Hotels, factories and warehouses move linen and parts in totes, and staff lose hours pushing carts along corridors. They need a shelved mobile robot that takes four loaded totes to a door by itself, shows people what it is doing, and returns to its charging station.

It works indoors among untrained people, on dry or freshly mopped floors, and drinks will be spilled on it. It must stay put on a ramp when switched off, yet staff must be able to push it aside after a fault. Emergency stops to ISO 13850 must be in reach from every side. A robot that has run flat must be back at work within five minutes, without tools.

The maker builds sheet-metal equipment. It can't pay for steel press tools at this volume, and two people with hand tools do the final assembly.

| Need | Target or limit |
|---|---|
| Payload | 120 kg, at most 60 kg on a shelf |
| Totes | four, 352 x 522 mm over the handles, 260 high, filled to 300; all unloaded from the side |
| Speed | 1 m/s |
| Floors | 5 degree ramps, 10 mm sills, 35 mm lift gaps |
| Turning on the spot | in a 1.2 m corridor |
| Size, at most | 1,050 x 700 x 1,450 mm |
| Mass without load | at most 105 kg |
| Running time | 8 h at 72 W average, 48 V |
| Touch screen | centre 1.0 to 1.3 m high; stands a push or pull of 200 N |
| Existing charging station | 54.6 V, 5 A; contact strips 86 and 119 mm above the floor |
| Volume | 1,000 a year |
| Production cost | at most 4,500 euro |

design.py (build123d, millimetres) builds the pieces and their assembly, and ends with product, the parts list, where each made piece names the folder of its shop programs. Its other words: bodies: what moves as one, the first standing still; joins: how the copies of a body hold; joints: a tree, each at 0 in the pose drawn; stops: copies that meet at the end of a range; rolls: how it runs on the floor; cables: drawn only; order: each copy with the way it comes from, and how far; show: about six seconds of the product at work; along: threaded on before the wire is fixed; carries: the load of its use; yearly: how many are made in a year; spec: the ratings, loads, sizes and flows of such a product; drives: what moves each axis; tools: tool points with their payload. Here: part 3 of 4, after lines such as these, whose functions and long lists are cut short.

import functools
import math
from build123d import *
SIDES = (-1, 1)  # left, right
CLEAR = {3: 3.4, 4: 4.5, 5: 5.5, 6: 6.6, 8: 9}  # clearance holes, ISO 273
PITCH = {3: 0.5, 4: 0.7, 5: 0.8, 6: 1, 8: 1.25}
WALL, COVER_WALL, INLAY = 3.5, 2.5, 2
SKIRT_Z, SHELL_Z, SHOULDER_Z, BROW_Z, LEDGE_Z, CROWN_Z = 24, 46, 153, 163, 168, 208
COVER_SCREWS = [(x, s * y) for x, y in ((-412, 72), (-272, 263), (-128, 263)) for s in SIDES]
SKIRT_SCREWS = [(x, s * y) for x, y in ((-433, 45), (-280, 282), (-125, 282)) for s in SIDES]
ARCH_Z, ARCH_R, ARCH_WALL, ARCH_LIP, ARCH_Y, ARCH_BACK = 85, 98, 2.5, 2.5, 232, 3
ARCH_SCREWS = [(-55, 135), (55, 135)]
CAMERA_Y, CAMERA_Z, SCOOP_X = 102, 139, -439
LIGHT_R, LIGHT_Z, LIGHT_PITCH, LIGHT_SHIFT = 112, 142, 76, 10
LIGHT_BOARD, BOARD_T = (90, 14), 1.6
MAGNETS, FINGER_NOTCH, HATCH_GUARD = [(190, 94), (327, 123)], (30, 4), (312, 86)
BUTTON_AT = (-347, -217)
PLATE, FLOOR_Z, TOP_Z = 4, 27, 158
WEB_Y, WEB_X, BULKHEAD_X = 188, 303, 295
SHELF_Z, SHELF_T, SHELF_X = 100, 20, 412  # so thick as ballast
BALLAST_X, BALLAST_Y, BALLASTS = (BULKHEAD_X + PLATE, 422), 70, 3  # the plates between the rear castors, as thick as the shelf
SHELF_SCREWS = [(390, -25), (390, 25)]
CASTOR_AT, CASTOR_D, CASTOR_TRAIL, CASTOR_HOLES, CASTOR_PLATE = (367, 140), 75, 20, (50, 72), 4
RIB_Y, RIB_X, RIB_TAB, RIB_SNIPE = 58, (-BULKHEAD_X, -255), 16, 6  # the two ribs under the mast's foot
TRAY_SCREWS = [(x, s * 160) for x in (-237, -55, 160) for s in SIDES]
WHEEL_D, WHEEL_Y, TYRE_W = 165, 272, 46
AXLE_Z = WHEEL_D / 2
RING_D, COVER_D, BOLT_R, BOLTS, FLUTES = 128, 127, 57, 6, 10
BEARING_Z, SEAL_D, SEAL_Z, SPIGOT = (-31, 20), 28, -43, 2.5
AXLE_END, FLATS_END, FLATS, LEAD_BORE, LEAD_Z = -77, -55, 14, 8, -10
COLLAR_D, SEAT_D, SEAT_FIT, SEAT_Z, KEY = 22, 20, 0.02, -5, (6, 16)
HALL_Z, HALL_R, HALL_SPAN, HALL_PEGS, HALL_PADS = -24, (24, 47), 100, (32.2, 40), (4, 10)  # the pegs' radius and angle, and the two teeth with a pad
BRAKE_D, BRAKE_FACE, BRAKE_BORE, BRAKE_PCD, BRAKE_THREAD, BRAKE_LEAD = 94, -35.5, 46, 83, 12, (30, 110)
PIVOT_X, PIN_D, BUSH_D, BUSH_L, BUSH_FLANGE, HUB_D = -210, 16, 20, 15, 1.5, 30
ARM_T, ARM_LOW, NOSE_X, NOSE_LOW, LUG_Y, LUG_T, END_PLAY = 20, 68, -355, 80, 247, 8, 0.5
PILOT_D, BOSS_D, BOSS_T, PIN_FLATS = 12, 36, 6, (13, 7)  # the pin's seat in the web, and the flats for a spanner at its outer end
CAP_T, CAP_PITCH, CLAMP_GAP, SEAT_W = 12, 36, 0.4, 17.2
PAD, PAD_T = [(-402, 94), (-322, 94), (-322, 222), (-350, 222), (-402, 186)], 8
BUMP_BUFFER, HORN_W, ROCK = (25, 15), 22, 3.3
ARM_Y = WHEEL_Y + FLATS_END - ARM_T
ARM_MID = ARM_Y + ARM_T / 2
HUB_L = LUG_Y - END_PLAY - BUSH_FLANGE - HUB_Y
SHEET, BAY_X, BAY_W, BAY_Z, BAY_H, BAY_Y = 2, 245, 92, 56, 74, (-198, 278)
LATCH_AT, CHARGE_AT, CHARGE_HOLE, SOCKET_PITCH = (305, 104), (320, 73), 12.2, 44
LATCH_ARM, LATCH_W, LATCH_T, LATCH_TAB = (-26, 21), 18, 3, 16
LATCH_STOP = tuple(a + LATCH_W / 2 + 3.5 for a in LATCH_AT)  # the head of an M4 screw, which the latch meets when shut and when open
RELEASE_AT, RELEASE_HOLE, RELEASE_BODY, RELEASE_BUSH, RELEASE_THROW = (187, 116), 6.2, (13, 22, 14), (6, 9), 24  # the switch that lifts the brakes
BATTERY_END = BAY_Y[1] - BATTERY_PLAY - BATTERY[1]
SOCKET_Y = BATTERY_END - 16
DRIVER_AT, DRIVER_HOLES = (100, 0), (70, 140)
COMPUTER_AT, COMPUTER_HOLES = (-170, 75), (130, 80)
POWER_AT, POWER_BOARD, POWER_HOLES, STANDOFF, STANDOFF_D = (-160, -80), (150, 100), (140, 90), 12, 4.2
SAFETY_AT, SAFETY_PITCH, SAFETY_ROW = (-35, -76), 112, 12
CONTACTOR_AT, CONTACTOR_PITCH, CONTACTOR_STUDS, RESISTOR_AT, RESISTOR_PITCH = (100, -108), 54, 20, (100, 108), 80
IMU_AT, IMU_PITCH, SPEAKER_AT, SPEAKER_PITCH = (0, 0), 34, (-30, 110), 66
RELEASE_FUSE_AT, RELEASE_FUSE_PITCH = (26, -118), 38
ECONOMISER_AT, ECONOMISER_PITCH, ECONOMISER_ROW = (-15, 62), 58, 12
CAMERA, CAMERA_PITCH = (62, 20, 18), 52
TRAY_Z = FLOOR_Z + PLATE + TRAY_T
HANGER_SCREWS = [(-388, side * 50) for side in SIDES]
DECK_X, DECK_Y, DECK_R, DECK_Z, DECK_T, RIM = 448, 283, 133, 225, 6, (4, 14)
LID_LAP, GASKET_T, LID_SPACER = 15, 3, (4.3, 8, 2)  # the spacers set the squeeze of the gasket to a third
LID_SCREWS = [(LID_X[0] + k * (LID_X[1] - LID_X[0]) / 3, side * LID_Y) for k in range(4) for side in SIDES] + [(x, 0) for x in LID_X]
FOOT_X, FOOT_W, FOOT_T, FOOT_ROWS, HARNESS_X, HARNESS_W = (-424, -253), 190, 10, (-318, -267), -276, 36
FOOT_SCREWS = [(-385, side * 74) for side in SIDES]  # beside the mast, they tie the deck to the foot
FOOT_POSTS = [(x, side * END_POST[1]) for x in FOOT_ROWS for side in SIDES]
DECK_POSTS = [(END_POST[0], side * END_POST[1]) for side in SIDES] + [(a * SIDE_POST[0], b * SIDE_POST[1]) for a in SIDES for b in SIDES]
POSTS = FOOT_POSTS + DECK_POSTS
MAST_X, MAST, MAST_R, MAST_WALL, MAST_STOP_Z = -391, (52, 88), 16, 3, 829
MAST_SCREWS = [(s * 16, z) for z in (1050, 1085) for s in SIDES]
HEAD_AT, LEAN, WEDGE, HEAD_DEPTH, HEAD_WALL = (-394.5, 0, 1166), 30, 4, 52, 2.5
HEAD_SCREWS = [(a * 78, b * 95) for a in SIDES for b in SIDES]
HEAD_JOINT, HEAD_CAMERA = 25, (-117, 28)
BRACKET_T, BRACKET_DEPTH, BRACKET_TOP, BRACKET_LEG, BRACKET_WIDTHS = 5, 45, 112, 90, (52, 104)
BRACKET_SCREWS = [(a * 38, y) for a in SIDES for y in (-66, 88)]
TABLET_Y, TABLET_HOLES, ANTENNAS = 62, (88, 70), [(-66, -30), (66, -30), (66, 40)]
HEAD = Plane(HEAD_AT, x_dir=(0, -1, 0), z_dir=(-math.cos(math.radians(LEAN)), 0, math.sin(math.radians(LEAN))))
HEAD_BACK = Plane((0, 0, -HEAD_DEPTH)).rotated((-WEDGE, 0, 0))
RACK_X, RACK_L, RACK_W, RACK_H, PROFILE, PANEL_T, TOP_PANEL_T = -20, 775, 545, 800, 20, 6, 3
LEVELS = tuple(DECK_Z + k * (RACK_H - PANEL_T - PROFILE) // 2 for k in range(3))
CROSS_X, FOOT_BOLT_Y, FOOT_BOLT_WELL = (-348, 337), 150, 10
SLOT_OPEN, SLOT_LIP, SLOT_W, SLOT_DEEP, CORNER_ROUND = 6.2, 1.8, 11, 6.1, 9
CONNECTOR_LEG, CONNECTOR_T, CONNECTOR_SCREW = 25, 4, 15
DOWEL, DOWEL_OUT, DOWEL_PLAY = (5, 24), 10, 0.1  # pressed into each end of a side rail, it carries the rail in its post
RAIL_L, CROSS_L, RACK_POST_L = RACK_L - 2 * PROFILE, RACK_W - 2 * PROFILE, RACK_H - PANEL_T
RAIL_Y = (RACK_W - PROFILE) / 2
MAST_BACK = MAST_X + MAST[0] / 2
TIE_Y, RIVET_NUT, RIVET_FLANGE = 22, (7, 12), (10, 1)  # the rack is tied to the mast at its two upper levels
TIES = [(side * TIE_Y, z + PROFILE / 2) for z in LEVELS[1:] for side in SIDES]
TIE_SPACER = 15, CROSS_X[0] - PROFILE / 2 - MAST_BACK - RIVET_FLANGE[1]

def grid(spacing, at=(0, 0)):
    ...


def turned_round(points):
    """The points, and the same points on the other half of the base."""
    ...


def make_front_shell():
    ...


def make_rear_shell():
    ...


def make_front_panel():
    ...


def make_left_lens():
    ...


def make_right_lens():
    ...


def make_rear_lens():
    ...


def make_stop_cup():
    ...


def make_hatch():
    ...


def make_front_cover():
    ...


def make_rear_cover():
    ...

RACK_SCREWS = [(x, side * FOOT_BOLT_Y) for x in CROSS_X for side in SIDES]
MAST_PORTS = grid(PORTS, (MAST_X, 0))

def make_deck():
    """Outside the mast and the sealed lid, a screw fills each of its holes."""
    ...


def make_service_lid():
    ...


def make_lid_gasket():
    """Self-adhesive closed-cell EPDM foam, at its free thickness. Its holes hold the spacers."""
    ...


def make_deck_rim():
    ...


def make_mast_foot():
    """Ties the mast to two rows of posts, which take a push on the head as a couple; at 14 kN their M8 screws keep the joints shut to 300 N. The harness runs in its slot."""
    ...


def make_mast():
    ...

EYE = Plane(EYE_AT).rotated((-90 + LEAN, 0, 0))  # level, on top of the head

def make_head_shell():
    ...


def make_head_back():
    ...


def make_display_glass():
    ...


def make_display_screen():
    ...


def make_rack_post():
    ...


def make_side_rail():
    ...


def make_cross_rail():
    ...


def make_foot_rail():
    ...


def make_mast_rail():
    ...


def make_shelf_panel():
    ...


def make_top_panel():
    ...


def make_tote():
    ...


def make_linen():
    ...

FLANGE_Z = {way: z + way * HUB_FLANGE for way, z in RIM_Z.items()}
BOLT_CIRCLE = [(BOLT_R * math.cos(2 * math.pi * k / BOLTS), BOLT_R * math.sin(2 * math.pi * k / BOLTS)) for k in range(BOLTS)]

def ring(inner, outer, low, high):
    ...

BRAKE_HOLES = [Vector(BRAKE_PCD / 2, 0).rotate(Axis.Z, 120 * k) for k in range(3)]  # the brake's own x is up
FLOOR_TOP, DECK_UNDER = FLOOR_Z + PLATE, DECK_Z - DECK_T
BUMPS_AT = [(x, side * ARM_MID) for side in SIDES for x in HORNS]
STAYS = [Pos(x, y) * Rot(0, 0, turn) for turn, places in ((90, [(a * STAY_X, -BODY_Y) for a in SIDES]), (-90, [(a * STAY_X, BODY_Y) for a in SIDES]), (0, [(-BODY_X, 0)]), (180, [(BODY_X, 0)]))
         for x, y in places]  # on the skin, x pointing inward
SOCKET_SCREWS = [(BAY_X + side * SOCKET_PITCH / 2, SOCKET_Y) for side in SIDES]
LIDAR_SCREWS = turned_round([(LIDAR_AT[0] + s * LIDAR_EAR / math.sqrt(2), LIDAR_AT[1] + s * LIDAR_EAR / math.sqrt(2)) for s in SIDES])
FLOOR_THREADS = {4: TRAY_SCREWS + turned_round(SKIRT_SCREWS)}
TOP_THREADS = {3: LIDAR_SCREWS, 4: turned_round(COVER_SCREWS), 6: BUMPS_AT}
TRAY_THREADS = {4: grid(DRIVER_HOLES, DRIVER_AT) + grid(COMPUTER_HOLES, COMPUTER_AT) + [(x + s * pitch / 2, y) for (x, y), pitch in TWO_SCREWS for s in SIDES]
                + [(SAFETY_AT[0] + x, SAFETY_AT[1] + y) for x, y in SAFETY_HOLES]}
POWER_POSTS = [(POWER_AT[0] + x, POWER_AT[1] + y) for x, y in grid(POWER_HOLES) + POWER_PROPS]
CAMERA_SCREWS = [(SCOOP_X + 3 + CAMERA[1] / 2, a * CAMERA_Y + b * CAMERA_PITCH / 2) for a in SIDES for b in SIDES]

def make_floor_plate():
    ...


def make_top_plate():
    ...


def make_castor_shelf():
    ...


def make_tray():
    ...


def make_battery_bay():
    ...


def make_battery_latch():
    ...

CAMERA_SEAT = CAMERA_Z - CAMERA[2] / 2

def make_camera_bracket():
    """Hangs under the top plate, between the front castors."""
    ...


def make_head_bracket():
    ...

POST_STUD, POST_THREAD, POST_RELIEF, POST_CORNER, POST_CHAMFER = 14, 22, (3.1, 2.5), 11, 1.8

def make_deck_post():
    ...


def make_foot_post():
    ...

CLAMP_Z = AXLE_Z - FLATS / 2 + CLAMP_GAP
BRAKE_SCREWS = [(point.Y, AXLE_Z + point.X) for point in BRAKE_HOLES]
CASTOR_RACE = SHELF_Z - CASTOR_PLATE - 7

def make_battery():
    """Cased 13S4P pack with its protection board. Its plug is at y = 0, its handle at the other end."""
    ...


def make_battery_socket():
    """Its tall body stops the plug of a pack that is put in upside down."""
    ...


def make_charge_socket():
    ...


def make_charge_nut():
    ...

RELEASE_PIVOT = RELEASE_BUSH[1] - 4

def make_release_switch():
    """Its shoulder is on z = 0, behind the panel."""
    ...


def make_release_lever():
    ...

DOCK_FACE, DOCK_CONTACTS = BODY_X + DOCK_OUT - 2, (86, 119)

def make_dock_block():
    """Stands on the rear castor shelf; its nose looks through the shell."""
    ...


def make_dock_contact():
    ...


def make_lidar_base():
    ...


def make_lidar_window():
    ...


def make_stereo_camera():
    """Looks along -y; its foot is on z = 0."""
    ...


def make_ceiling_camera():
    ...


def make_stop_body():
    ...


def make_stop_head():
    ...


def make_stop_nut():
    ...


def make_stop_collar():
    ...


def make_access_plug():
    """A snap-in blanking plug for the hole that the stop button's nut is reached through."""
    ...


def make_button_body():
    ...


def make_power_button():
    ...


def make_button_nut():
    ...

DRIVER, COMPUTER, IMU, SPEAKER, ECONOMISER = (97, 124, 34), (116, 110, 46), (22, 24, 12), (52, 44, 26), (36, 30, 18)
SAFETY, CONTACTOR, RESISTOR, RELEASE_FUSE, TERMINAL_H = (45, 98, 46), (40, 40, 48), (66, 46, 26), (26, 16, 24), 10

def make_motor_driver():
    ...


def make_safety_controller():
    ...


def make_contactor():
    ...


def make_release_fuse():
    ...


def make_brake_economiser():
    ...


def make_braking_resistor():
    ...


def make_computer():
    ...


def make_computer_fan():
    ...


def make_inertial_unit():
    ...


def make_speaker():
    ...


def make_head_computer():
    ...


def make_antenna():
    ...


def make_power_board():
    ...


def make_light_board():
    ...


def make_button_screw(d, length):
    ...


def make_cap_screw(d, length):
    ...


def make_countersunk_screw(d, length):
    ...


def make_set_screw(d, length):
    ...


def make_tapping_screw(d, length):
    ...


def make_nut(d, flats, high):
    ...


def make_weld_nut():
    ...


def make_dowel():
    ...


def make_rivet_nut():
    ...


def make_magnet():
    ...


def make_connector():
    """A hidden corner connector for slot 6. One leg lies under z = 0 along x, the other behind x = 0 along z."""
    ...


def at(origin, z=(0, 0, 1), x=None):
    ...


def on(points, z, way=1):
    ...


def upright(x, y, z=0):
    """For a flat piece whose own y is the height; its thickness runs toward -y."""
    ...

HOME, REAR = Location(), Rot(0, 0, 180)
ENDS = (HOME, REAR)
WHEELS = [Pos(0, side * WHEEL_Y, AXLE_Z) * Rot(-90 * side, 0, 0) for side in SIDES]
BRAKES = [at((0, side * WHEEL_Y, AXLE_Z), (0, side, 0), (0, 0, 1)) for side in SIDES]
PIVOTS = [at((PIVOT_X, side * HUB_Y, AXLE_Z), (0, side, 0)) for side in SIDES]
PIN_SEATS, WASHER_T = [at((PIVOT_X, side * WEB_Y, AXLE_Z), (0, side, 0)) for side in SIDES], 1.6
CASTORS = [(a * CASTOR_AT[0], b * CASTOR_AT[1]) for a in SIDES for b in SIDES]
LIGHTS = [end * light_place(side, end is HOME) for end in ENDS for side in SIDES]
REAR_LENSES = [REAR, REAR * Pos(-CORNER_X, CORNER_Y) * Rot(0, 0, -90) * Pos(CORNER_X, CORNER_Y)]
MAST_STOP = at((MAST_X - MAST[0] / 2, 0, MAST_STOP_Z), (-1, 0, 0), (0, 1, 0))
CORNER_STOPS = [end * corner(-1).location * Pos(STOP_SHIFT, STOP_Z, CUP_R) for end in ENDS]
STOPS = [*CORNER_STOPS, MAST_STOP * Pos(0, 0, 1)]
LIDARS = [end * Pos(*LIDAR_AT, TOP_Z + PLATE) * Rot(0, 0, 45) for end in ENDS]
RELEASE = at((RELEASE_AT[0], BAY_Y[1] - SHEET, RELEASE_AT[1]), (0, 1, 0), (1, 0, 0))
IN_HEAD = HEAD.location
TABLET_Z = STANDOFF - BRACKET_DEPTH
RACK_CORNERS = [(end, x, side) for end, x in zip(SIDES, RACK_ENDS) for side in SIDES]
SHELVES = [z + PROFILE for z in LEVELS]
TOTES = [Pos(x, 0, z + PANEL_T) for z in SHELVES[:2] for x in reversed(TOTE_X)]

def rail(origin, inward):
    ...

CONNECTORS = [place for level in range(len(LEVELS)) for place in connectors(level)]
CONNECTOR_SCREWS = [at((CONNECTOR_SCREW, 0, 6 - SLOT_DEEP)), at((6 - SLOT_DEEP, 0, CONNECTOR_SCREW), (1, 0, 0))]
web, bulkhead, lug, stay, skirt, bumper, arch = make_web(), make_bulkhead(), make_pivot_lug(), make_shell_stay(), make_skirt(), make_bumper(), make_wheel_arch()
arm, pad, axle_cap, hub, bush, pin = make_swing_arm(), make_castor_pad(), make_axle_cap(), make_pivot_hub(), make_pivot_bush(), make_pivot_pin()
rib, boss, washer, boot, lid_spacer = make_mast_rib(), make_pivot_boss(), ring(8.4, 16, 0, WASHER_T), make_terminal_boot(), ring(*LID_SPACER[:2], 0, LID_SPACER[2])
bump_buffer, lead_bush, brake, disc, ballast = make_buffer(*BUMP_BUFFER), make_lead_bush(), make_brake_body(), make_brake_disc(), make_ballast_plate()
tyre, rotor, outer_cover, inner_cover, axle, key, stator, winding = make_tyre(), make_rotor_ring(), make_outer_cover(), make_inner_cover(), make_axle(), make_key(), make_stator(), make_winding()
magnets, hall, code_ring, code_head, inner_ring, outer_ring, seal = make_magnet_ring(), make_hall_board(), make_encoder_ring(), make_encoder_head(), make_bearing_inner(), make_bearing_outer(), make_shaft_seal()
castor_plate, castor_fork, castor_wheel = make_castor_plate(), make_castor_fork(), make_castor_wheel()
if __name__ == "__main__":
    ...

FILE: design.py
    rear_lens, light, cup, stop_body, stop_head, stop_nut = make_rear_lens(), make_light_board(), make_stop_cup(), make_stop_body(), make_stop_head(), make_stop_nut()
    lidar_base, lidar_window, camera, contact, antenna, magnet = make_lidar_base(), make_lidar_window(), make_stereo_camera(), make_dock_contact(), make_antenna(), make_magnet()
    post, foot_post, rim, rack_post, side_rail, cross_rail, foot_rail = make_deck_post(), make_foot_post(), make_deck_rim(), make_rack_post(), make_side_rail(), make_cross_rail(), make_foot_rail()
    mast_rail, rivet_nut, spacer = make_mast_rail(), make_rivet_nut(), ring(CLEAR[5], TIE_SPACER[0], 0, TIE_SPACER[1])
    connector, dowel, panel, tote, linen = make_connector(), make_dowel(), make_shelf_panel(), make_tote(), make_linen()
    m3x6, m3x22, m4x8, m4x10, m4x30, m5x10, m6x10, m6x30 = (make_button_screw(*size) for size in ((3, 6), (3, 22), (4, 8), (4, 10), (4, 30), (5, 10), (6, 10), (6, 30)))
    m5x20, m5x35, m6x25, m8x20 = (make_cap_screw(*size) for size in ((5, 20), (5, 35), (6, 25), (8, 20)))
    sunk3, foot_screw, sunk6, sunk8 = (make_countersunk_screw(*size) for size in ((3, 10), (6, 16), (6, 25), (8, 35)))
    grub, standoff, weld_nut = make_set_screw(4, 6), ring(3, STANDOFF_D, 0, STANDOFF), make_weld_nut()
    lens_screw, back_screw, eye_screw = make_tapping_screw(2.2, 6.5), make_tapping_screw(2.9, 13), make_tapping_screw(2.9, 25)
    assembly = Compound(children=[
        Pos(0, 0, FLOOR_Z) * make_floor_plate(),  # Floor plate-1
        *[upright(0, side * (WEB_Y + PLATE / 2) + PLATE / 2) * web for side in SIDES],  # Web
        *[Plane.YZ.offset(end * (BULKHEAD_X + PLATE / 2) - PLATE / 2).location * bulkhead for end in SIDES],  # Bulkhead
        *[upright(0, side * RIB_Y + PLATE / 2) * rib for side in SIDES],  # Mast rib
        *[upright(PIVOT_X, side * (LUG_Y + LUG_T / 2) + LUG_T / 2) * lug for side in SIDES],  # Pivot lug
        *[place * Pos(0, 0, -BOSS_T) * boss for place in PIN_SEATS],  # Pivot boss
        *[place * upright(0, PLATE / 2) * stay for place in STAYS],  # Shell stay
        Pos(0, 0, SHELF_Z) * make_castor_shelf(),  # Castor shelf-1
        *[Pos(0, 0, FLOOR_TOP + k * SHELF_T) * ballast for k in range(BALLASTS)],  # Ballast plate
        HOME * make_battery_bay(),  # Battery bay-1
        Pos(0, 0, TOP_Z) * make_top_plate(),  # Top plate-1
        *[Pos(x, y) * castor_plate for x, y in CASTORS],  # Castor plate
        *[Pos(x, y) * castor_fork for x, y in CASTORS],  # Castor fork
        *[upright(x + CASTOR_TRAIL, y, CASTOR_D / 2) * castor_wheel for x, y in CASTORS],  # Castor wheel
        *[place * m6x10 for castor in CASTORS for place in on(grid(CASTOR_HOLES, castor), SHELF_Z - CASTOR_PLATE, -1)],  # Castor screw
        *[place * bump_buffer for place in on(BUMPS_AT, TOP_Z, -1)],  # Bump buffer
        *[upright(0, side * ARM_MID) * arm for side in SIDES],  # Swing arm
        *[place * pad for place in (Pos(0, 0, SHELF_Z + PAD_T) * Rot(180, 0, 0), Pos(0, 0, SHELF_Z))],  # Castor pad
        *[place * hub for place in PIVOTS],  # Pivot hub
        *[place * end * bush for place in PIVOTS for end in (HOME, at((0, 0, HUB_L), (0, 0, -1)))],  # Pivot bush
        *[place * Pos(0, 0, PLATE) * pin for place in PIN_SEATS],  # Pivot pin
        *[place * Pos(0, 0, -BOSS_T - WASHER_T) * washer for place in PIN_SEATS],  # Pivot washer
        *[place * at((0, 0, -BOSS_T - WASHER_T), (0, 0, -1)) * m8x20 for place in PIN_SEATS],  # Pivot screw
        *[place * brake for place in BRAKES],  # Brake body
        *[place * disc for place in WHEELS],  # Brake disc
        *[at((x, side * ARM_Y, z), (0, -side, 0)) * m4x30 for side in SIDES for x, z in BRAKE_SCREWS],  # Brake screw
        *[end * arch for end in reversed(ENDS)],  # Wheel arch
        *[at((x, side * (WEB_Y + PLATE + ARCH_BACK), z), (0, side, 0)) * m4x8 for side in SIDES for x, z in ARCH_SCREWS],  # Arch screw
        *[place * axle for place in WHEELS],  # Axle
        *[place * mouth * lead_bush for place in WHEELS for mouth in (at((0, 0, AXLE_END), (0, 0, -1)), at((0, COLLAR_D / 2, LEAD_Z), (0, 1, 0)))],  # Lead bush
        *[place * key for place in WHEELS],  # Stator key
        *[place * stator for place in WHEELS],  # Motor stator
        *[place * winding for place in WHEELS],  # Motor winding
        *[place * Pos(0, 0, HALL_Z) * Rot(0, 180, 0) * hall for place in WHEELS],  # Hall board
        *[place * code_head for place in WHEELS],  # Encoder head
        *[place * code_ring for place in WHEELS],  # Encoder ring
        *[place * magnets for place in WHEELS],  # Motor magnet ring
        *[place * rotor for place in WHEELS],  # Rotor ring
        *[place * tyre for place in WHEELS],  # Tyre
        *[place * outer_cover for place in WHEELS],  # Outer hub cover
        *[place * inner_cover for place in WHEELS],  # Inner hub cover
        *[place * Pos(0, 0, z) * inner_ring for place in WHEELS for z in BEARING_Z],  # Bearing inner ring
        *[place * Pos(0, 0, z) * outer_ring for place in WHEELS for z in BEARING_Z],  # Bearing outer ring
        *[place * Pos(0, 0, SEAL_Z) * seal for place in WHEELS],  # Shaft seal
        *[place * bolt * sunk3 for place in WHEELS for way in SIDES for bolt in on(BOLT_CIRCLE, FLANGE_Z[way], way)],  # Hub screw
        *[Pos(0, side * ARM_MID, CLAMP_Z - CLAMP_GAP - CAP_T) * axle_cap for side in SIDES],  # Axle cap
        *[place * m6x25 for place in on([(b * CAP_PITCH / 2, a * ARM_MID) for a in SIDES for b in SIDES], CLAMP_Z - CLAMP_GAP - CAP_T, -1)],  # Axle screw
        Pos(0, 0, FLOOR_TOP) * make_tray(),  # Electronics tray-1
        *[place * m4x10 for place in on(TRAY_SCREWS, TRAY_Z)],  # Tray screw
        Pos(*DRIVER_AT, TRAY_Z) * make_motor_driver(),  # Motor driver-1
        Pos(*SAFETY_AT, TRAY_Z) * make_safety_controller(),  # Safety controller-1
        Pos(*CONTACTOR_AT, TRAY_Z) * make_contactor(),  # Drive contactor-1
        *[Pos(CONTACTOR_AT[0] + side * CONTACTOR_STUDS / 2, CONTACTOR_AT[1], TRAY_Z + CONTACTOR[2]) * boot for side in SIDES],  # Terminal boot
        Pos(*RESISTOR_AT, TRAY_Z) * make_braking_resistor(),  # Braking resistor-1
        Pos(*RELEASE_FUSE_AT, TRAY_Z) * make_release_fuse(),  # Brake release fuse-1
        Pos(*ECONOMISER_AT, TRAY_Z) * make_brake_economiser(),  # Brake economiser-1
        Pos(*COMPUTER_AT, TRAY_Z) * make_computer(),  # Navigation computer-1
        Pos(*COMPUTER_AT, TRAY_Z + COMPUTER[2]) * make_computer_fan(),  # Computer fan-1
        Pos(*IMU_AT, TRAY_Z) * make_inertial_unit(),  # Inertial unit-1
        Pos(*SPEAKER_AT, TRAY_Z) * make_speaker(),  # Speaker-1
        *[place * m4x10 for place in on(TRAY_THREADS[4], TRAY_Z + 3)],  # Unit screw
        *[place * standoff for place in on(POWER_POSTS, FLOOR_TOP) + [IN_HEAD * p for p in on(grid(TABLET_HOLES, (0, TABLET_Y)), -BRACKET_DEPTH)]],  # Standoff
        Pos(*POWER_AT, FLOOR_TOP + STANDOFF) * make_power_board(),  # Power board-1
        *[place * m3x6 for place in on(POWER_POSTS, FLOOR_TOP + STANDOFF + BOARD_T) + [IN_HEAD * p for p in on(grid(TABLET_HOLES, (0, TABLET_Y)), TABLET_Z + BOARD_T)]],  # Board screw
        Pos(BAY_X, SOCKET_Y, BAY_Z + SHEET) * make_battery_socket(),  # Battery socket-1
        *[place * m4x8 for place in on(SOCKET_SCREWS, BAY_Z, -1)],  # Socket screw
        Pos(BAY_X, BATTERY_END, BAY_Z + SHEET) * make_battery(),  # Battery-1
        at((LATCH_AT[0], BAY_Y[1], LATCH_AT[1]), (0, 1, 0), (1, 0, 0)) * make_battery_latch(),  # Battery latch-1
        at((LATCH_AT[0], BAY_Y[1] + LATCH_T, LATCH_AT[1]), (0, 1, 0)) * ring(5.3, 10, 0, 0.5),  # Latch wave washer-1
        at((LATCH_AT[0], BAY_Y[1] + LATCH_T + 0.5, LATCH_AT[1]), (0, 1, 0)) * make_button_screw(5, 16),  # Latch screw-1
        at((LATCH_AT[0], BAY_Y[1] - SHEET, LATCH_AT[1]), (0, -1, 0)) * make_nut(5, 8, 6.2),  # Latch nut-1
        at((LATCH_STOP[0], BAY_Y[1], LATCH_STOP[1]), (0, 1, 0)) * make_cap_screw(4, 10),  # Latch stop screw-1
        at((LATCH_STOP[0], BAY_Y[1] - SHEET, LATCH_STOP[1]), (0, -1, 0)) * make_nut(4, 7, 5),  # Latch stop nut-1
        at((CHARGE_AT[0], BAY_Y[1], CHARGE_AT[1]), (0, 1, 0)) * make_charge_socket(),  # Charge socket-1
        at((CHARGE_AT[0], BAY_Y[1] - SHEET, CHARGE_AT[1]), (0, -1, 0)) * make_charge_nut(),  # Charge socket nut-1
        RELEASE * make_release_switch(),  # Brake release switch-1
        RELEASE * Pos(0, 0, RELEASE_PIVOT) * Rot(0, -RELEASE_THROW / 2, 0) * make_release_lever(),  # Brake release lever-1
        RELEASE * Pos(0, 0, SHEET) * make_nut(RELEASE_BUSH[0], 8, 2),  # Brake release nut-1
        *[place * lidar_base for place in LIDARS],  # Lidar base
        *[place * lidar_window for place in LIDARS],  # Lidar scanner
        *[place * sunk3 for place in on(LIDAR_SCREWS, TOP_Z + PLATE + 3)],  # Lidar screw
        HOME * make_camera_bracket(),  # Camera bracket-1
        *[place * camera for place in [Pos(CAMERA_SCREWS[0][0], side * CAMERA_Y, CAMERA_SEAT) * Rot(0, 0, -90) for side in SIDES] + [IN_HEAD * Pos(0, HEAD_CAMERA[0], -HEAD_CAMERA[1])]],  # Stereo camera
        *[place * m3x22 for place in on(CAMERA_SCREWS, CAMERA_SEAT + CAMERA[2])],  # Camera screw
        *[place * m4x8 for place in on(HANGER_SCREWS, TOP_Z + PLATE)],  # Camera bracket screw
        REAR * make_dock_block(),  # Dock contact block-1
        *[at((DOCK_FACE, 0, z), (1, 0, 0), (0, 1, 0)) * contact for z in DOCK_CONTACTS],  # Dock contact
        *[place * m4x8 for place in on(SHELF_SCREWS, SHELF_Z + SHELF_T + 3)],  # Shelf screw
        *[end * skirt for end in ENDS],  # Skirt
        *[place * m4x8 for place in on(turned_round(SKIRT_SCREWS), SKIRT_Z, -1)],  # Skirt screw
        *[end * bumper for end in ENDS],  # Bumper
        HOME * make_front_shell(),  # Front shell-1
        REAR * make_rear_shell(),  # Rear shell-1
        HOME * make_front_panel(),  # Front panel-1
        HOME * make_left_lens(),  # Left light lens-1
        HOME * make_right_lens(),  # Right light lens-1
        *[place * rear_lens for place in REAR_LENSES],  # Rear light lens
        *[place * Pos(0, 0, -BOARD_T) * light for place in LIGHTS],  # Light board
        *[place * at((side * LIGHT_PITCH / 2, 0, -BOARD_T), (0, 0, -1)) * lens_screw for place in LIGHTS for side in SIDES],  # Light screw
        *[end * cup for end in ENDS],  # Stop cup
        MAST_STOP * make_stop_collar(),  # Stop collar-1
        *[place * stop_body for place in STOPS],  # Emergency stop body
        *[place * stop_head for place in STOPS],  # Emergency stop button
        *[place * Pos(0, 0, -depth) * stop_nut for place, depth in zip(STOPS, (INLAY, INLAY, MAST_WALL + 1))],  # Emergency stop nut
        REAR * make_hatch(),  # Battery hatch-1
        *[at((x, BAY_Y[1], z), (0, 1, 0)) * magnet for x, z in MAGNETS],  # Hatch magnet
        *[place * foot_post for place in on(FOOT_POSTS, TOP_Z + PLATE)],  # Foot post
        *[place * post for place in on(DECK_POSTS, TOP_Z + PLATE)],  # Deck post
        *[place * weld_nut for place in on(POSTS, TOP_Z, -1)],  # Post nut
        HOME * make_front_cover(),  # Front cover-1
        REAR * make_rear_cover(),  # Rear cover-1
        Pos(*BUTTON_AT, LEDGE_Z) * make_button_body(),  # Power button body-1
        Pos(*BUTTON_AT, LEDGE_Z) * make_power_button(),  # Power button-1
        Pos(*BUTTON_AT, LEDGE_Z - COVER_WALL) * make_button_nut(),  # Power button nut-1
        *[place * m4x10 for place in on(turned_round(COVER_SCREWS), LEDGE_Z)],  # Cover screw
        Pos(0, 0, DECK_UNDER) * make_deck(),  # Deck-1
        *[end * Pos(0, 0, DECK_UNDER - RIM[1]) * rim for end in ENDS],  # Deck rim
        *[place * sunk6 for place in on(DECK_POSTS, DECK_Z)],  # Deck screw
        *[place * sunk8 for place in on(FOOT_POSTS, DECK_Z)],  # Foot post screw
        Pos(0, 0, DECK_Z) * make_lid_gasket(),  # Lid gasket-1
        *[place * lid_spacer for place in on(LID_SCREWS, DECK_Z)],  # Lid spacer
        Pos(0, 0, DECK_Z + LID_SPACER[2]) * make_service_lid(),  # Service lid-1
        *[place * m4x10 for place in on(LID_SCREWS, DECK_Z + LID_SPACER[2] + SHEET)],  # Lid screw
        Pos(0, 0, DECK_UNDER - FOOT_T) * make_mast_foot(),  # Mast foot-1
        Pos(MAST_X, 0, DECK_Z) * make_mast(),  # Mast-1
        *[place * m6x30 for place in on(MAST_PORTS, DECK_UNDER - FOOT_T, -1)],  # Mast screw
        *[place * foot_screw for place in on(FOOT_SCREWS, DECK_Z)],  # Foot screw
        at((MAST_BACK, 0, MAST_STOP_Z), (1, 0, 0)) * make_access_plug(),  # Access plug-1
        *[at((x + end * PROFILE / 2, side * RAIL_Y, DECK_Z + RACK_POST_L * (end != side)), (0, 0, end * side), (-end, 0, 0)) * rack_post for end, x, side in RACK_CORNERS],  # Rack post
        *[rail((RACK_X, side * RAIL_Y, z + PROFILE / 2), (0, -side, 0)) * side_rail for z in LEVELS for side in SIDES],  # Side rail
        *[at((x + end * DOWEL_OUT, side * RAIL_Y, z + PROFILE / 2), (-end, 0, 0)) * dowel for z in LEVELS for end, x, side in RACK_CORNERS],  # Rail dowel
        *[rail((x, 0, DECK_Z + PROFILE / 2), (-end, 0, 0)) * foot_rail for end, x in zip(SIDES, CROSS_X)],  # Foot rail
        *[rail((CROSS_X[0], 0, z + PROFILE / 2), (1, 0, 0)) * mast_rail for z in LEVELS[1:]],  # Mast rail
        *[rail((CROSS_X[1], 0, z + PROFILE / 2), (-1, 0, 0)) * cross_rail for z in LEVELS[1:]],  # Cross rail
        *[place * connector for place in CONNECTORS],  # Corner connector
        *[place * leg * grub for place in CONNECTORS for leg in CONNECTOR_SCREWS],  # Connector screw
        *[place * m5x20 for place in on(RACK_SCREWS, SHELVES[0] - SLOT_DEEP)],  # Rack screw
        *[at((MAST_BACK, y, z), (1, 0, 0)) * rivet_nut for y, z in TIES],  # Rivet nut
        *[at((MAST_BACK + RIVET_FLANGE[1], y, z), (1, 0, 0)) * spacer for y, z in TIES],  # Tie spacer
        *[at((CROSS_X[0] + PROFILE / 2 - SLOT_DEEP, y, z), (1, 0, 0)) * m5x35 for y, z in TIES],  # Tie screw
        *[Pos(RACK_X, 0, z) * panel for z in SHELVES[:2]],  # Shelf panel
        Pos(RACK_X, 0, SHELVES[2]) * make_top_panel(),  # Top panel-1
        IN_HEAD * make_head_shell(),  # Head shell-1
        IN_HEAD * make_head_back(),  # Head back-1
        IN_HEAD * make_head_bracket(),  # Head bracket-1
        IN_HEAD * make_display_glass(),  # Display glass-1
        IN_HEAD * make_display_screen(),  # Display screen-1
        IN_HEAD * EYE.location * make_ceiling_camera(),  # Ceiling camera-1
        IN_HEAD * Pos(0, TABLET_Y, TABLET_Z) * make_head_computer(),  # Head computer-1
        *[IN_HEAD * HEAD_BACK.location * Pos(x, y) * antenna for x, y in ANTENNAS],  # Antenna
        *[IN_HEAD * place * m4x8 for place in on(BRACKET_SCREWS, -BRACKET_DEPTH - HEAD_WALL, -1)],  # Bracket screw
        *[IN_HEAD * place * back_screw for place in on(HEAD_SCREWS, -HEAD_JOINT - HEAD_WALL, -1)],  # Head screw
        *[IN_HEAD * Pos(side * CAMERA_PITCH / 2, HEAD_CAMERA[0], CAMERA[2] - HEAD_CAMERA[1]) * eye_screw for side in SIDES],  # Head camera screw
        *[at((MAST_BACK, y, z), (1, 0, 0)) * m5x10 for y, z in MAST_SCREWS],  # Neck screw
        *[place * tote for place in TOTES],  # Tote
        *[place * Pos(0, 0, 3) * linen for place in TOTES],  # Linen pack
    ])


# ---------------------------------------------------------------- the product


def made(name, material, finish, **more):
    return {name: {"folder": name.lower().replace(" ", "_"), "material": material, "finish": finish, **more}}


def unit(name, bought, finish, material, grams, **more):
    return {name: {"bought": bought, "finish": finish, "material": material, "grams": grams, **more}}


def standard(size, *names, **more):
    return {name: {"bought": size, **more} for name in names}


def thread(d, start, end, male=False, pitch=None):
    return {"male": male, "d": d, "pitch": pitch or PITCH[d], "from": list(start), "to": list(end)}


def tapped(sizes, thickness):
    return [thread(d, (x, y, thickness), (x, y, 0)) for d, points in sizes.items() for x, y in points]


def copies(name, *numbers):
    """copies("Pin", 3) is Pin-3; copies("Pin", 1, 4) is Pin-1 to Pin-4."""
    return [f"{name}-{k}" for k in range(numbers[0], numbers[-1] + 1)]


def put(names, way=None, travel=30):
    names = [names] if isinstance(names, str) else list(names)
    return {"put": names, "from": list(way), "travel": travel} if way is not None else {"put": names}


def moved(names, *path):
    return {**put(names), "path": [list(move) for move in path]}


def group(name, *steps):
    return {"group": name, "steps": list(steps)}


def way(place, direction=(0, 0, 1)):
    return [round(v, 6) for v in (Location((0, 0, 0), place.orientation) * Pos(direction)).position]


STEEL, ALLOY, EXTRUDED = "mild steel S235", "aluminium 5052-H32", "aluminium 6063-T6"
SILVER, BLACK, FRAME_PAINT, CYAN = "#dcdddf paint", "#3a3a3c plastic", "#2b2b2d paint", "#35e6f5 plastic"
YELLOW, RED = "#f2b705 plastic", "#d8232a plastic"
MOTOR = "frameless outer-rotor brushless motor 48 V 150 W, 27 slots, 30 poles, 12 N m"
BRAKE = "spring-applied brake 12 N m, 24 V, 20 W to lift and 3 W held"
ENCODER = "magnetic ring encoder, 4096 lines"
CASTOR = "twin-wheel swivel castor 75 mm, polyurethane, 80 kg"
STOP = "emergency stop button 22 mm, latching, 2 NC, with lead"
LIDAR = "2D lidar scanner 270 degrees, 5 V 2 W"
DISPLAY = "touch display 10.1 inch 1280 x 800, 5 V 3 W"
COMPUTER_UNIT = "navigation computer with fan, 12 V 20 W"
DOCK = "docking charge contact block, 2 poles, 60 V 10 A"
POWER_SWITCH = "latching push button 19 mm, red"
CHARGE = "charge socket GX12, 2 poles, 60 V 5 A"
RELEASE_SWITCH = "toggle switch, four changeover poles, on-on, 60 V DC 2 A"

PIECES = {
    **made("Floor plate", STEEL, FRAME_PAINT, threads=tapped(FLOOR_THREADS, PLATE)),
    **made("Top plate", STEEL, FRAME_PAINT, threads=tapped(TOP_THREADS, PLATE)),
    **made("Web", STEEL, FRAME_PAINT),
    **made("Bulkhead", STEEL, FRAME_PAINT),
    **made("Pivot lug", STEEL, FRAME_PAINT),
    **made("Shell stay", STEEL, FRAME_PAINT),
    **made("Castor shelf", STEEL, FRAME_PAINT),
    **made("Ballast plate", STEEL, FRAME_PAINT),
    **made("Battery bay", STEEL, FRAME_PAINT),
    **made("Battery latch", "stainless steel 304", "stainless steel"),
    **made("Electronics tray", ALLOY, "aluminium"),
    **made("Camera bracket", STEEL, "zinc steel"),
    **made("Swing arm", STEEL, "zinc steel"),
    **made("Castor pad", STEEL, "zinc steel"),
    **made("Axle cap", STEEL, "zinc steel"),
    **made("Pivot hub", "free-cutting steel 11SMnPb30", "blackened steel"),
    **made("Pivot pin", "steel C45", "steel"),
    **made("Axle", "alloy steel 42CrMo4", "steel"),
    **made("Rotor ring", STEEL, "blackened steel"),
    **made("Outer hub cover", "aluminium A380", "#3a3a3c paint"),
    **made("Inner hub cover", "aluminium A380", "#3a3a3c paint"),
    **made("Tyre", "rubber NR", "#38383a rubber"),
    **made("Hall board", "FR4", "green plastic"),
    **made("Power board", "FR4", "green plastic"),
    **made("Light board", "FR4", "white plastic"),
    **made("Wheel arch", "ABS", BLACK),
    **made("Skirt", "ABS", BLACK),
    **made("Front shell", "ABS", SILVER),
    **made("Rear shell", "ABS", SILVER),
    **made("Battery hatch", "ABS", SILVER),
    **made("Front panel", "ABS", "#48484a plastic"),
    **made("Left light lens", "PC", CYAN),
    **made("Right light lens", "PC", CYAN),
    **made("Rear light lens", "PC", CYAN),
    **made("Stop cup", "ABS", YELLOW),
    **made("Front cover", "ABS", "#2e2e30 plastic"),
    **made("Rear cover", "ABS", "#2e2e30 plastic"),
    **made("Deck post", "free-cutting steel 11SMnPb30", "zinc steel"),
    **made("Foot post", "free-cutting steel 11SMnPb30", "zinc steel"),
    **made("Deck", ALLOY, SILVER),
    **made("Service lid", ALLOY, "aluminium"),
    **made("Deck rim", EXTRUDED, SILVER),
    **made("Mast foot", STEEL, FRAME_PAINT),
    **made("Mast", EXTRUDED, "#434345 paint"),
    **made("Head bracket", STEEL, "zinc steel"),
    **made("Head shell", "ABS", SILVER),
    **made("Head back", "ABS", "#2e2e30 plastic"),
    **made("Rack post", EXTRUDED, "aluminium"),
    **made("Side rail", EXTRUDED, "aluminium"),
    **made("Cross rail", EXTRUDED, "aluminium"),
    **made("Foot rail", EXTRUDED, "aluminium"),
    **made("Mast rail", EXTRUDED, "aluminium"),
    **made("Shelf panel", "phenolic laminate", "#a9aaac plastic"),
    **made("Top panel", "phenolic laminate", "#b9babc plastic"),
    **made("Pivot boss", STEEL, FRAME_PAINT),
    **made("Mast rib", STEEL, FRAME_PAINT),
    **made("Lid gasket", "foam", "black rubber"),
    **unit("Motor stator", MOTOR, "steel", "steel", 975),
    **unit("Motor winding", MOTOR, "copper", "copper", 385),
    **unit("Motor magnet ring", MOTOR, "chrome", "steel", 336),

    **unit("Brake body", BRAKE, "blackened steel", "steel", 560, threads=[thread(4, (p.X, p.Y, FLATS_END), (p.X, p.Y, FLATS_END + BRAKE_THREAD)) for p in BRAKE_HOLES]),
    **unit("Brake disc", BRAKE, "dark grey plastic", "friction lining", 30),
    **unit("Encoder head", ENCODER, "black plastic", "plastic", 4),
    **unit("Encoder ring", ENCODER, "dark grey plastic", "plastic", 9),
    **unit("Stator key", "parallel key DIN 6885 A 6x6x16", "steel", "steel", 4),
    **unit("Shaft seal", "radial shaft seal 17x28x6", "black rubber", "rubber NBR", 4),
    **standard("BEARING 6003", "Bearing inner ring", "Bearing outer ring"),
    **unit("Pivot bush", "flanged sintered bronze bush 16x20x15", "bronze", "sintered bronze", 15),
    **unit("Bump buffer", "rubber buffer 25x15 with M6 stud", "black rubber", "rubber NR", 16, threads=[thread(6, (0, 0, 0), (0, 0, -6), True)]),
    **unit("Lead bush", "flanged nylon cable bush for an 8 mm hole", "white plastic", "PA6", 0.1),
    **unit("Castor plate", CASTOR, "zinc steel", "steel", 300),
    **unit("Castor fork", CASTOR, "zinc steel", "steel", 280),
    **unit("Castor wheel", CASTOR, "dark grey plastic", "polyurethane", 240),
    **unit("Bumper", "pressure-sensitive safety edge with 8k2 end resistor", "#3c3c3e rubber", "rubber EPDM", 170),
    **unit("Battery", "lithium battery 48 V 12 Ah with protection board, thermistor and CAN", "#2a5caa plastic", "plastic", 4300),
    **unit("Battery socket", "blind-mate battery connector 60 V 45 A with 4 signal pins", "black plastic", "plastic", 95, threads=[thread(4, (s * SOCKET_PITCH / 2, 0, 0), (s * SOCKET_PITCH / 2, 0, 9)) for s in SIDES]),
    **unit("Charge socket", CHARGE, "chrome", "brass", 9, threads=[thread(12, (0, 0, 0), (0, 0, -12), True, 1)]),
    **unit("Charge socket nut", CHARGE, "chrome", "brass", 2, threads=[thread(12, (0, 0, 0), (0, 0, 3), pitch=1)]),
    **unit("Brake release switch", RELEASE_SWITCH, RED, "plastic", 11, threads=[thread(RELEASE_BUSH[0], (0, 0, 0), (0, 0, RELEASE_BUSH[1]), True, 0.75)]),
    **unit("Brake release lever", RELEASE_SWITCH, "chrome", "brass", 0.8),
    **unit("Brake release nut", RELEASE_SWITCH, "chrome", "brass", 0.5, threads=[thread(RELEASE_BUSH[0], (0, 0, 0), (0, 0, 2), pitch=0.75)]),
    **unit("Brake release fuse", "blade fuse holder with a 2 A 80 V fuse", "black plastic", "plastic", 16),
    **unit("Brake economiser", "two-channel brake economiser 24 V 2 x 1 A, full volts for 0.3 s and then 9.3 V, fed by its inputs alone, with fast turn-off", "black plastic", "plastic", 35),
    **unit("Terminal boot", "insulating boot for a 12 mm stud terminal", "#c0281e rubber", "silicone", 1),
    **unit("Dock contact block", DOCK, "black plastic", "plastic", 90),
    **unit("Dock contact", DOCK, "chrome", "copper", 22),
    **unit("Motor driver", "two-channel hub servo driver 48 V 2 x 15 A, CAN, with safe torque off, brake chopper and 24 V logic supply", "black paint", "aluminium", 430),
    **unit("Safety controller", "safety controller 24 V 3 W, PL e, with two-channel stop inputs, two 8k2 edge inputs and six safe outputs of 2 A", YELLOW, "plastic", 210),
    **unit("Drive contactor", "DC contactor 80 V 50 A with magnetic blow-out and mirror contact, coil 24 V 2 W with suppressor", "black plastic", "plastic", 190),
    **unit("Braking resistor", "aluminium-clad braking resistor 4.7 ohm 100 W", "aluminium", "aluminium", 120),
    **unit("Navigation computer", COMPUTER_UNIT, "aluminium", "aluminium", 720),
    **unit("Computer fan", COMPUTER_UNIT, "black plastic", "plastic", 30),
    **unit("Inertial unit", "six-axis inertial sensor module 5 V", "#c0281e paint", "aluminium", 18),
    **unit("Speaker", "boxed loudspeaker 4 ohm 5 W", "black plastic", "plastic", 70),
    **unit("Lidar base", LIDAR, "black plastic", "plastic", 80),
    **unit("Lidar scanner", LIDAR, "#101012 plastic", "plastic", 60),
    **unit("Stereo camera", "stereo depth camera module, USB, 5 V 2 W", "#101012 plastic", "aluminium", 45),
    **unit("Ceiling camera", "infrared label positioning camera, USB, 5 V 1 W", "#101012 plastic", "plastic", 20),
    **unit("Head computer", "Android interface computer with WLAN, 4G and LoRa radios, 24 V 6 W", "green plastic", "plastic", 110),
    **unit("Antenna", "self-adhesive flat antenna", "black plastic", "plastic", 2),
    **unit("Display glass", DISPLAY, "#0c0c0e plastic", "glass", 400),
    **unit("Display screen", DISPLAY, "#dfeaff plastic", "LCD panel", 50),
    **unit("Emergency stop body", STOP, RED, "plastic", 26, threads=[thread(22, (0, 0, 0), (0, 0, -16), True, 1)]),
    **unit("Emergency stop button", STOP, RED, "plastic", 9),
    **unit("Emergency stop nut", STOP, "black plastic", "plastic", 2, threads=[thread(22, (0, 0, 0), (0, 0, -5), pitch=1)]),
    **unit("Stop collar", "yellow legend ring for a 22 mm emergency stop", YELLOW, "plastic", 1),
    **unit("Power button", POWER_SWITCH, RED, "plastic", 2),
    **unit("Power button body", POWER_SWITCH, RED, "plastic", 16, threads=[thread(19, (0, 0, 0), (0, 0, -14), True, 1)]),
    **unit("Power button nut", POWER_SWITCH, "chrome", "brass", 4, threads=[thread(19, (0, 0, 0), (0, 0, -3), pitch=1)]),
    **unit("Latch wave washer", "light wave spring 5.3 x 10, 50 N at 0.5 mm", "stainless steel", "stainless spring steel 301", 0.1),
    **unit("Access plug", "snap-in blanking plug 32 mm", BLACK, "PA6", 3),
    **unit("Corner connector", "hidden inside corner connector, slot 6", "zinc steel", "zinc", 9,
           threads=[thread(4, (CONNECTOR_SCREW, 0, 0), (CONNECTOR_SCREW, 0, -CONNECTOR_T)), thread(4, (0, 0, CONNECTOR_SCREW), (-CONNECTOR_T, 0, CONNECTOR_SCREW))]),
    **unit("Rivet nut", "blind rivet nut M5, flat head, for a 7 mm hole and a 3 mm wall", "zinc steel", "steel", 2, threads=[thread(5, (0, 0, -MAST_WALL - 1), (0, 0, -RIVET_NUT[1]))]),
    **unit("Post nut", "hexagon weld nut DIN 929 M8", FRAME_PAINT, "steel", 5, threads=[thread(8, (0, 0, -0.9), (0, 0, 5.6))]),
    **unit("Tie spacer", "spacer sleeve 5.5 x 15 x 6", "aluminium", "aluminium", 2.5),
    **unit("Lid spacer", "spacer sleeve 4.3 x 8 x 2", "aluminium", "aluminium", 0.2),
    **unit("Tote", "ribbed stacking tote 490 x 350 x 260", "#e4e4e4 plastic", "PP", 1700, prop=True),
    **unit("Linen pack", "pack of folded hotel linen", "#dedede plastic", "fabric", 4000, prop=True),
    **standard("MAGNET 8x3", "Hatch magnet"),
    **standard("STANDOFF M3x12", "Standoff"),
    **standard("ISO7380 M3x6", "Board screw"),
    **standard("ISO7380 M3x22", "Camera screw"),
    **standard("ISO7380 M4x8", "Arch screw", "Socket screw", "Shelf screw", "Skirt screw", "Bracket screw", "Camera bracket screw"),
    **standard("ISO7380 M4x10", "Tray screw", "Unit screw", "Lid screw"),
    **standard("ISO7380 M4x10", "Cover screw", finish="blackened steel"),
    **standard("ISO7380 M4x30", "Brake screw"),
    **standard("ISO7380 M5x10", "Neck screw", finish="blackened steel"),
    **standard("ISO7380 M5x16", "Latch screw"),
    **standard("ISO7380 M6x10", "Castor screw"),
    **standard("ISO7380 M6x30", "Mast screw"),
    **standard("ISO4762 M4x10", "Latch stop screw"),
    **standard("ISO4762 M5x20", "Rack screw"),
    **standard("ISO4762 M5x35", "Tie screw"),
    **standard("ISO4762 M6x25", "Axle screw"),
    **standard("ISO4762 M8x20", "Pivot screw"),
    **standard("ISO7089 M8", "Pivot washer"),
    **standard("ISO10642 M3x10", "Hub screw", "Lidar screw", finish="blackened steel"),
    **standard("ISO10642 M6x16", "Foot screw"),
    **standard("ISO10642 M6x25", "Deck screw"),
    **standard("ISO10642 M8x35", "Foot post screw"),
    **standard("ISO4026 M4x6", "Connector screw"),
    **standard("TAPPING 2.2x6.5", "Light screw"),
    **standard("TAPPING 2.9x13", "Head screw"),
    **standard("TAPPING 2.9x25", "Head camera screw"),
    **standard("ISO2338 5x24", "Rail dowel"),
    **standard("ISO10511 M4", "Latch stop nut"),
    **standard("ISO7040 M5", "Latch nut"),
}
for name in ("Deck post", "Foot post"):
    PIECES[name]["threads"] = [thread(8, (0, 0, -POST_RELIEF[1]), (0, 0, -POST_STUD), True)]

X, Y, Z = Vector(1, 0, 0), Vector(0, 1, 0), Vector(0, 0, 1)
DRIVES = list(zip((1, 2), SIDES, ("left", "right")))
CASTOR_NAMES = ("front left", "front right", "rear left", "rear right")
BODIES, JOINTS, JOINS, STOPPED, ORDER = {"frame": ["Floor plate-1"]}, [], [], [], []

# The chassis is one weldment (MIG, stitched), powder coated after welding. Every screw that goes into metal gets medium thread lock, unless it clamps a moulding or a plastic case:
# liquid lock cracks ABS and polycarbonate, so those screws come with a dry nylon patch, and are driven to 0.3 N m above its drag.
UPRIGHTS, RIBS = copies("Web", 1, 2) + copies("Bulkhead", 1, 2) + copies("Pivot lug", 1, 2), copies("Mast rib", 1, 2)
JOINS += [[name, plate, "weld"] for name in UPRIGHTS + RIBS for plate in ("Floor plate-1", "Top plate-1")]
JOINS += [[name, "Bulkhead-1", "weld"] for name in RIBS] + [[f"Pivot boss-{k}", f"Web-{k}", "weld"] for k in (1, 2)]
JOINS += [[web, name, "weld"] for web in UPRIGHTS[:2] for name in (*UPRIGHTS[2:4], "Castor shelf-1", "Battery bay-1")]
JOINS += [["Castor shelf-1", "Bulkhead-2", "weld"]] + [[name, "Floor plate-1", "weld"] for name in copies("Shell stay", 1, len(STAYS))]
BALLAST = copies("Ballast plate", 1, BALLASTS)
JOINS += [[name, under, "weld"] for name, under in zip(BALLAST, ["Floor plate-1", *BALLAST])] + [[name, "Bulkhead-2", "weld"] for name in BALLAST]
JOINS += [[name, "Top plate-1", "weld"] for name in copies("Post nut", 1, len(POSTS))]  # projection welded, while the plate is flat
ORDER += [put("Floor plate-1"), put(copies("Shell stay", 1, len(STAYS)), Z), put(UPRIGHTS[:2], Z), put("Pivot boss-1", Y), put("Pivot boss-2", -Y),
          put(UPRIGHTS[2:], Z, 140), put(RIBS, Z, 140), *[put(name, Z, 70) for name in BALLAST], put("Castor shelf-1", Z, 70), put("Battery bay-1", Y, 520),
          group("top plate", put("Top plate-1"), put(copies("Post nut", 1, len(POSTS)), -Z)), put("@top plate", Z)]

# The frame stands on the two rockers' pivots and the rear castors. The pivots lie ahead of the middle of the front totes: with the rated load in those alone the rear castors
# would lift at 0.28 g without the ballast, the brakes give 0.13 g, and the tyres slide at 0.25 g. The drive wheels carry 28% of the laden robot, and need a friction of 0.50 at most on a 5 degree slope.
# The foot and the crest of a 5 degree ramp turn a rocker 3.2 degrees, and a 10 mm step under a wheel 2.0; a buffer ends each way.
for k, side, name in DRIVES:
    out, pair, bolts = Y * side, (2 * k - 1, 2 * k), copies("Hub screw", 2 * BOLTS * (k - 1) + 1, 2 * BOLTS * k)
    buffers, brake_screws, castor_screws = copies("Bump buffer", *pair), copies("Brake screw", 3 * k - 2, 3 * k), copies("Castor screw", 4 * k - 3, 4 * k)
    bushes, liners, inner, outer = copies("Pivot bush", *pair), copies("Lead bush", *pair), copies("Bearing inner ring", *pair), copies("Bearing outer ring", *pair)

    def n(piece):
        return f"{piece}-{k}"

    BODIES[f"{name} arm"] = [*map(n, ("Swing arm", "Castor pad", "Castor plate", "Pivot hub", "Brake body", "Axle cap", "Axle", "Stator key", "Motor stator", "Motor winding", "Hall board", "Encoder head")),
                             *bushes, *liners, *inner, *brake_screws, *castor_screws, *copies("Axle screw", *pair)]
    BODIES[f"{name} wheel"] = [*map(n, ("Rotor ring", "Tyre", "Motor magnet ring", "Outer hub cover", "Inner hub cover", "Encoder ring", "Shaft seal", "Brake disc")), *outer, *bolts]
    JOINTS += [{"name": f"{name} suspension", "type": "hinge", "on": "frame", "moves": f"{name} arm", "at": [PIVOT_X, side * ARM_MID, AXLE_Z], "axis": Y, "range": [-ROCK, ROCK]},
               {"name": f"{name} wheel", "type": "hinge", "on": f"{name} arm", "moves": f"{name} wheel", "at": [0, side * WHEEL_Y, AXLE_Z], "axis": -Y}]
    STOPPED += [{"joint": f"{name} suspension", "at": angle, "between": [n("Swing arm"), buffer]} for angle, buffer in zip((-ROCK, ROCK), buffers)]
    JOINS += [[n("Pivot hub"), other, "press"] for other in (n("Swing arm"), *bushes)] + [[n("Castor pad"), n("Swing arm"), "weld"]]
    JOINS += [[n("Axle"), other, "press"] for other in (n("Motor stator"), *liners)]
    JOINS += [[n("Inner hub cover"), outer[0], "press"], [n("Outer hub cover"), outer[1], "press"], [n("Inner hub cover"), n("Shaft seal"), "press"], [n("Tyre"), n("Rotor ring"), "overmould"]]
    JOINS += [[n(a), n(b), "glue"] for a, b in (("Motor magnet ring", "Rotor ring"), ("Hall board", "Motor stator"), ("Encoder ring", "Outer hub cover"), ("Encoder head", "Motor stator"))]
    ORDER += [*[moved(buffer, Z * -8, out * 100) for buffer in buffers],
              group(f"{name} arm", put(n("Swing arm")), put(n("Castor pad"), Z, 45), put(n("Pivot hub"), out), put(bushes[0], -out), put(bushes[1], out),
                    put([n("Brake body"), n("Brake disc")], out), put(brake_screws, -out, 40)),
              put(f"@{name} arm", -X, 520), put(n("Pivot pin"), out, 120),
              group(f"{name} pivot screw", put(n("Pivot screw")), put(n("Pivot washer"), out)), moved(f"@{name} pivot screw", out * -56, Z * 110),
              put(n("Wheel arch"), out, 100), put(copies("Arch screw", *pair), out, 100),
              group(f"{name} stator", put(n("Axle")), put(liners[0], -out), put(liners[1], way(WHEELS[k - 1], (0, 1, 0))), put(n("Stator key"), way(WHEELS[k - 1], (0, -1, 0))),
                    put([n("Motor stator"), n("Motor winding")], out, 60), put(n("Hall board"), -out, 50), put(n("Encoder head"), out)),
              group(f"{name} outer cover", put(n("Outer hub cover")), put([outer[1], inner[1]], -out), put(n("Encoder ring"), -out)),
              group(f"{name} inner cover", put(n("Inner hub cover")), put([outer[0], inner[0]], out), put(n("Shaft seal"), -out)),
              group(f"{name} wheel", put(n("Rotor ring")), {"put": [n("Tyre")], "in_place": "poured"},  # the rubber is moulded and vulcanised onto the ring
                    put(n("Motor magnet ring"), out, 50), put(f"@{name} outer cover", out), put(bolts[BOLTS:], out),
                    put(f"@{name} stator", -out, 70), put(f"@{name} inner cover", -out, 60), put(bolts[:BOLTS], -out)),
              put(f"@{name} wheel", out, 100), put(n("Axle cap"), -Z, 60), put(copies("Axle screw", *pair), -Z, 60)]

for k, (name, (x, y)) in enumerate(zip(CASTOR_NAMES, CASTORS), 1):
    BODIES |= {f"{name} fork": [f"Castor fork-{k}"], f"{name} castor": [f"Castor wheel-{k}"]}
    JOINTS += [{"name": f"{name} swivel", "type": "hinge", "on": f"{name.split()[1]} arm" if x < 0 else "frame", "moves": f"{name} fork", "at": [x, y, CASTOR_RACE], "axis": Z},
               {"name": f"{name} castor", "type": "hinge", "on": f"{name} fork", "moves": f"{name} castor", "at": [x + CASTOR_TRAIL, y, CASTOR_D / 2], "axis": -Y}]
    ORDER += [put([f"Castor {part}-{k}" for part in ("plate", "fork", "wheel")], -Z, 90)]
ORDER += [put(copies("Castor screw", 1, 16), -Z, 90)]

JOINS += [[name, "Dock contact block-1", "glue"] for name in copies("Dock contact", 1, 2)]  # the block comes with its contacts fixed in it
JOINS += [[f"Standoff-{k}", "Electronics tray-1" if k <= len(POWER_POSTS) else "Head bracket-1", "press"] for k in range(1, 11)]
JOINS += [[name, "Drive contactor-1", "press"] for name in copies("Terminal boot", 1, 2)]
ORDER += [group("tray", put("Electronics tray-1"), put(copies("Standoff", 1, 6), -Z), put("Power board-1", Z), put(copies("Board screw", 1, 6), Z),
                put(["Motor driver-1", "Safety controller-1", "Drive contactor-1", "Braking resistor-1", "Brake release fuse-1", "Brake economiser-1", "Inertial unit-1", "Speaker-1"], Z),
                put(copies("Terminal boot", 1, 2), Z), put(["Navigation computer-1", "Computer fan-1"], Z), put(copies("Unit screw", 1, len(TRAY_THREADS[4])), Z)),
          put("@tray", Z, 140), put(copies("Tray screw", 1, 6), Z, 140),
          put("Battery socket-1", Y, 400), put(copies("Socket screw", 1, 2), -Z, 40),
          put("Charge socket-1", Y), put("Charge socket nut-1", -Y, 12), put("Latch stop screw-1", Y), put("Latch stop nut-1", -Y, 12),
          moved(["Brake release switch-1", "Brake release lever-1"], Y * -9.5, (2, -12, 0), X * -80), put("Brake release nut-1", Y),
          group("latch", put("Latch screw-1"), put("Latch wave washer-1", -Y), put("Battery latch-1", -Y)),
          *[put([f"Lidar base-{k}", f"Lidar scanner-{k}"], Z, 40) for k in (1, 2)], put(copies("Lidar screw", 1, 4), Z),
          group("cameras", put("Camera bracket-1"), put(copies("Stereo camera", 1, 2), Z), put(copies("Camera screw", 1, 4), Z)),
          put("@cameras", -X, 70), put(copies("Camera bracket screw", 1, 2), Z), put(["Dock contact block-1", *copies("Dock contact", 1, 2)], X, 70), put(copies("Shelf screw", 1, 2), Z, 70),
          put("Battery-1", Y, 400), put("@latch", Y), put("Latch nut-1", -Y, 12)]

# Panel, lenses and cups are cemented into their seats. The safety edges are bonded with foam tape, which is drawn without thickness
LENSES = ["Left light lens-1", "Right light lens-1", *copies("Rear light lens", 1, 2)]
for k, (end, name, out) in enumerate(zip(ENDS, ("Front", "Rear"), (-X, X)), 1):
    body, lenses, diagonal = f"{name} shell-1", LENSES[2 * k - 2:2 * k], Vector(way(CORNER_STOPS[k - 1]))
    inlays = [f"Stop cup-{k}", *lenses, *(["Front panel-1"] if end is HOME else [])]
    JOINS += [[inlay, body, "glue"] for inlay in inlays] + [[f"Bumper-{k}", f"Skirt-{k}", "glue"]]
    steps = [put(body), put(inlays[0], diagonal), put([f"Emergency stop body-{k}", f"Emergency stop button-{k}"], diagonal, 50), put(f"Emergency stop nut-{k}", -diagonal, 40)]
    for j, lens_name in enumerate(lenses, 2 * k - 1):
        look = Vector(way(LIGHTS[j - 1]))
        steps += [put(lens_name, look, 40), put(f"Light board-{j}", -look), put(copies("Light screw", 2 * j - 1, 2 * j), -look)]
    steps += [put(inlay, out) for inlay in inlays[3:]]
    ORDER += [put(f"Skirt-{k}", out, 400), put(copies("Skirt screw", 6 * k - 5, 6 * k), -Z), put(f"Bumper-{k}", out, 350), group(f"{name} shell", *steps)]
ORDER += [put(copies("Foot post", 1, len(FOOT_POSTS)) + copies("Deck post", 1, len(DECK_POSTS)), Z),
          put("@Front shell", -X, 420), put("@Rear shell", X, 420),
          group("front cover", put("Front cover-1"), put(["Power button body-1", "Power button-1"], Z, 40), put("Power button nut-1", -Z, 40)),
          put("@front cover", Z, 70), put("Rear cover-1", Z, 70), put(copies("Cover screw", 1, 12), Z)]

JOINS += [[rim_name, "Deck-1", "weld"] for rim_name in copies("Deck rim", 1, 2)] + [["Access plug-1", "Mast-1", "snap"]]
JOINS += [[name, "Mast-1", "crimp"] for name in copies("Rivet nut", 1, len(TIES))]  # upset behind the wall; their bulge isn't drawn
ORDER += [group("mast", put("Mast-1"), put(copies("Rivet nut", 1, len(TIES)), X), put("Stop collar-1", -X), put(["Emergency stop body-3", "Emergency stop button-3"], -X, 50), put("Emergency stop nut-3", X, 60), put("Access plug-1", X)),
          group("deck", put("Deck-1"), put(copies("Deck rim", 1, 2), -Z), put("@mast", Z), put("Mast foot-1", -Z), put(copies("Foot screw", 1, 2), Z), put(copies("Mast screw", 1, 4), -Z)),
          put("@deck", Z), put(copies("Deck screw", 1, len(DECK_POSTS)) + copies("Foot post screw", 1, len(FOOT_POSTS)), Z)]

# The mast's three leads come with it and have a service loop at each end. Below, they are plugged in through the deck's opening before its lid goes on;
# above, in the open head, before its front goes on.
SCREEN_WAY = HEAD.z_dir
JOINS += [["Display glass-1", "Head shell-1", "glue"], ["Ceiling camera-1", "Head shell-1", "glue"], *[[name, "Head back-1", "glue"] for name in copies("Antenna", 1, 3)]]
ORDER += [group("head bracket", put("Head bracket-1"), put(copies("Standoff", 7, 10), -SCREEN_WAY)),
          group("head back", put("Head back-1"), put("@head bracket", Z, 110), put(copies("Bracket screw", 1, 4), -SCREEN_WAY), put(copies("Antenna", 1, 3), SCREEN_WAY), put("Head computer-1", SCREEN_WAY),
                put(copies("Board screw", 7, 10), SCREEN_WAY), put("Stereo camera-3", SCREEN_WAY), put(copies("Head camera screw", 1, 2), SCREEN_WAY)),
          put("@head back", Z, 130), put(copies("Neck screw", 1, 4), X),
          group("head front", put("Head shell-1"), moved("Ceiling camera-1", Z * -14, SCREEN_WAY * -60), put(["Display glass-1", "Display screen-1"], SCREEN_WAY)),
          put("@head front", SCREEN_WAY, 70), put(copies("Head screw", 1, 4), -SCREEN_WAY, 50),
          put("Lid gasket-1", Z), put(copies("Lid spacer", 1, len(LID_SCREWS)), Z), put("Service lid-1", Z), put(copies("Lid screw", 1, len(LID_SCREWS)), Z)]
JOINS += [["Lid gasket-1", "Deck-1", "glue"]]

# Each level of the rack is squared up flat. Its dowels find their holes in the posts and carry it; the connectors only keep them in.
# The two upper levels are screwed to the mast, which keeps the rack from swaying. Their panels are stuck down with foam tape, which is drawn without thickness
PANELS = ["Shelf panel-1", "Shelf panel-2", "Top panel-1"]
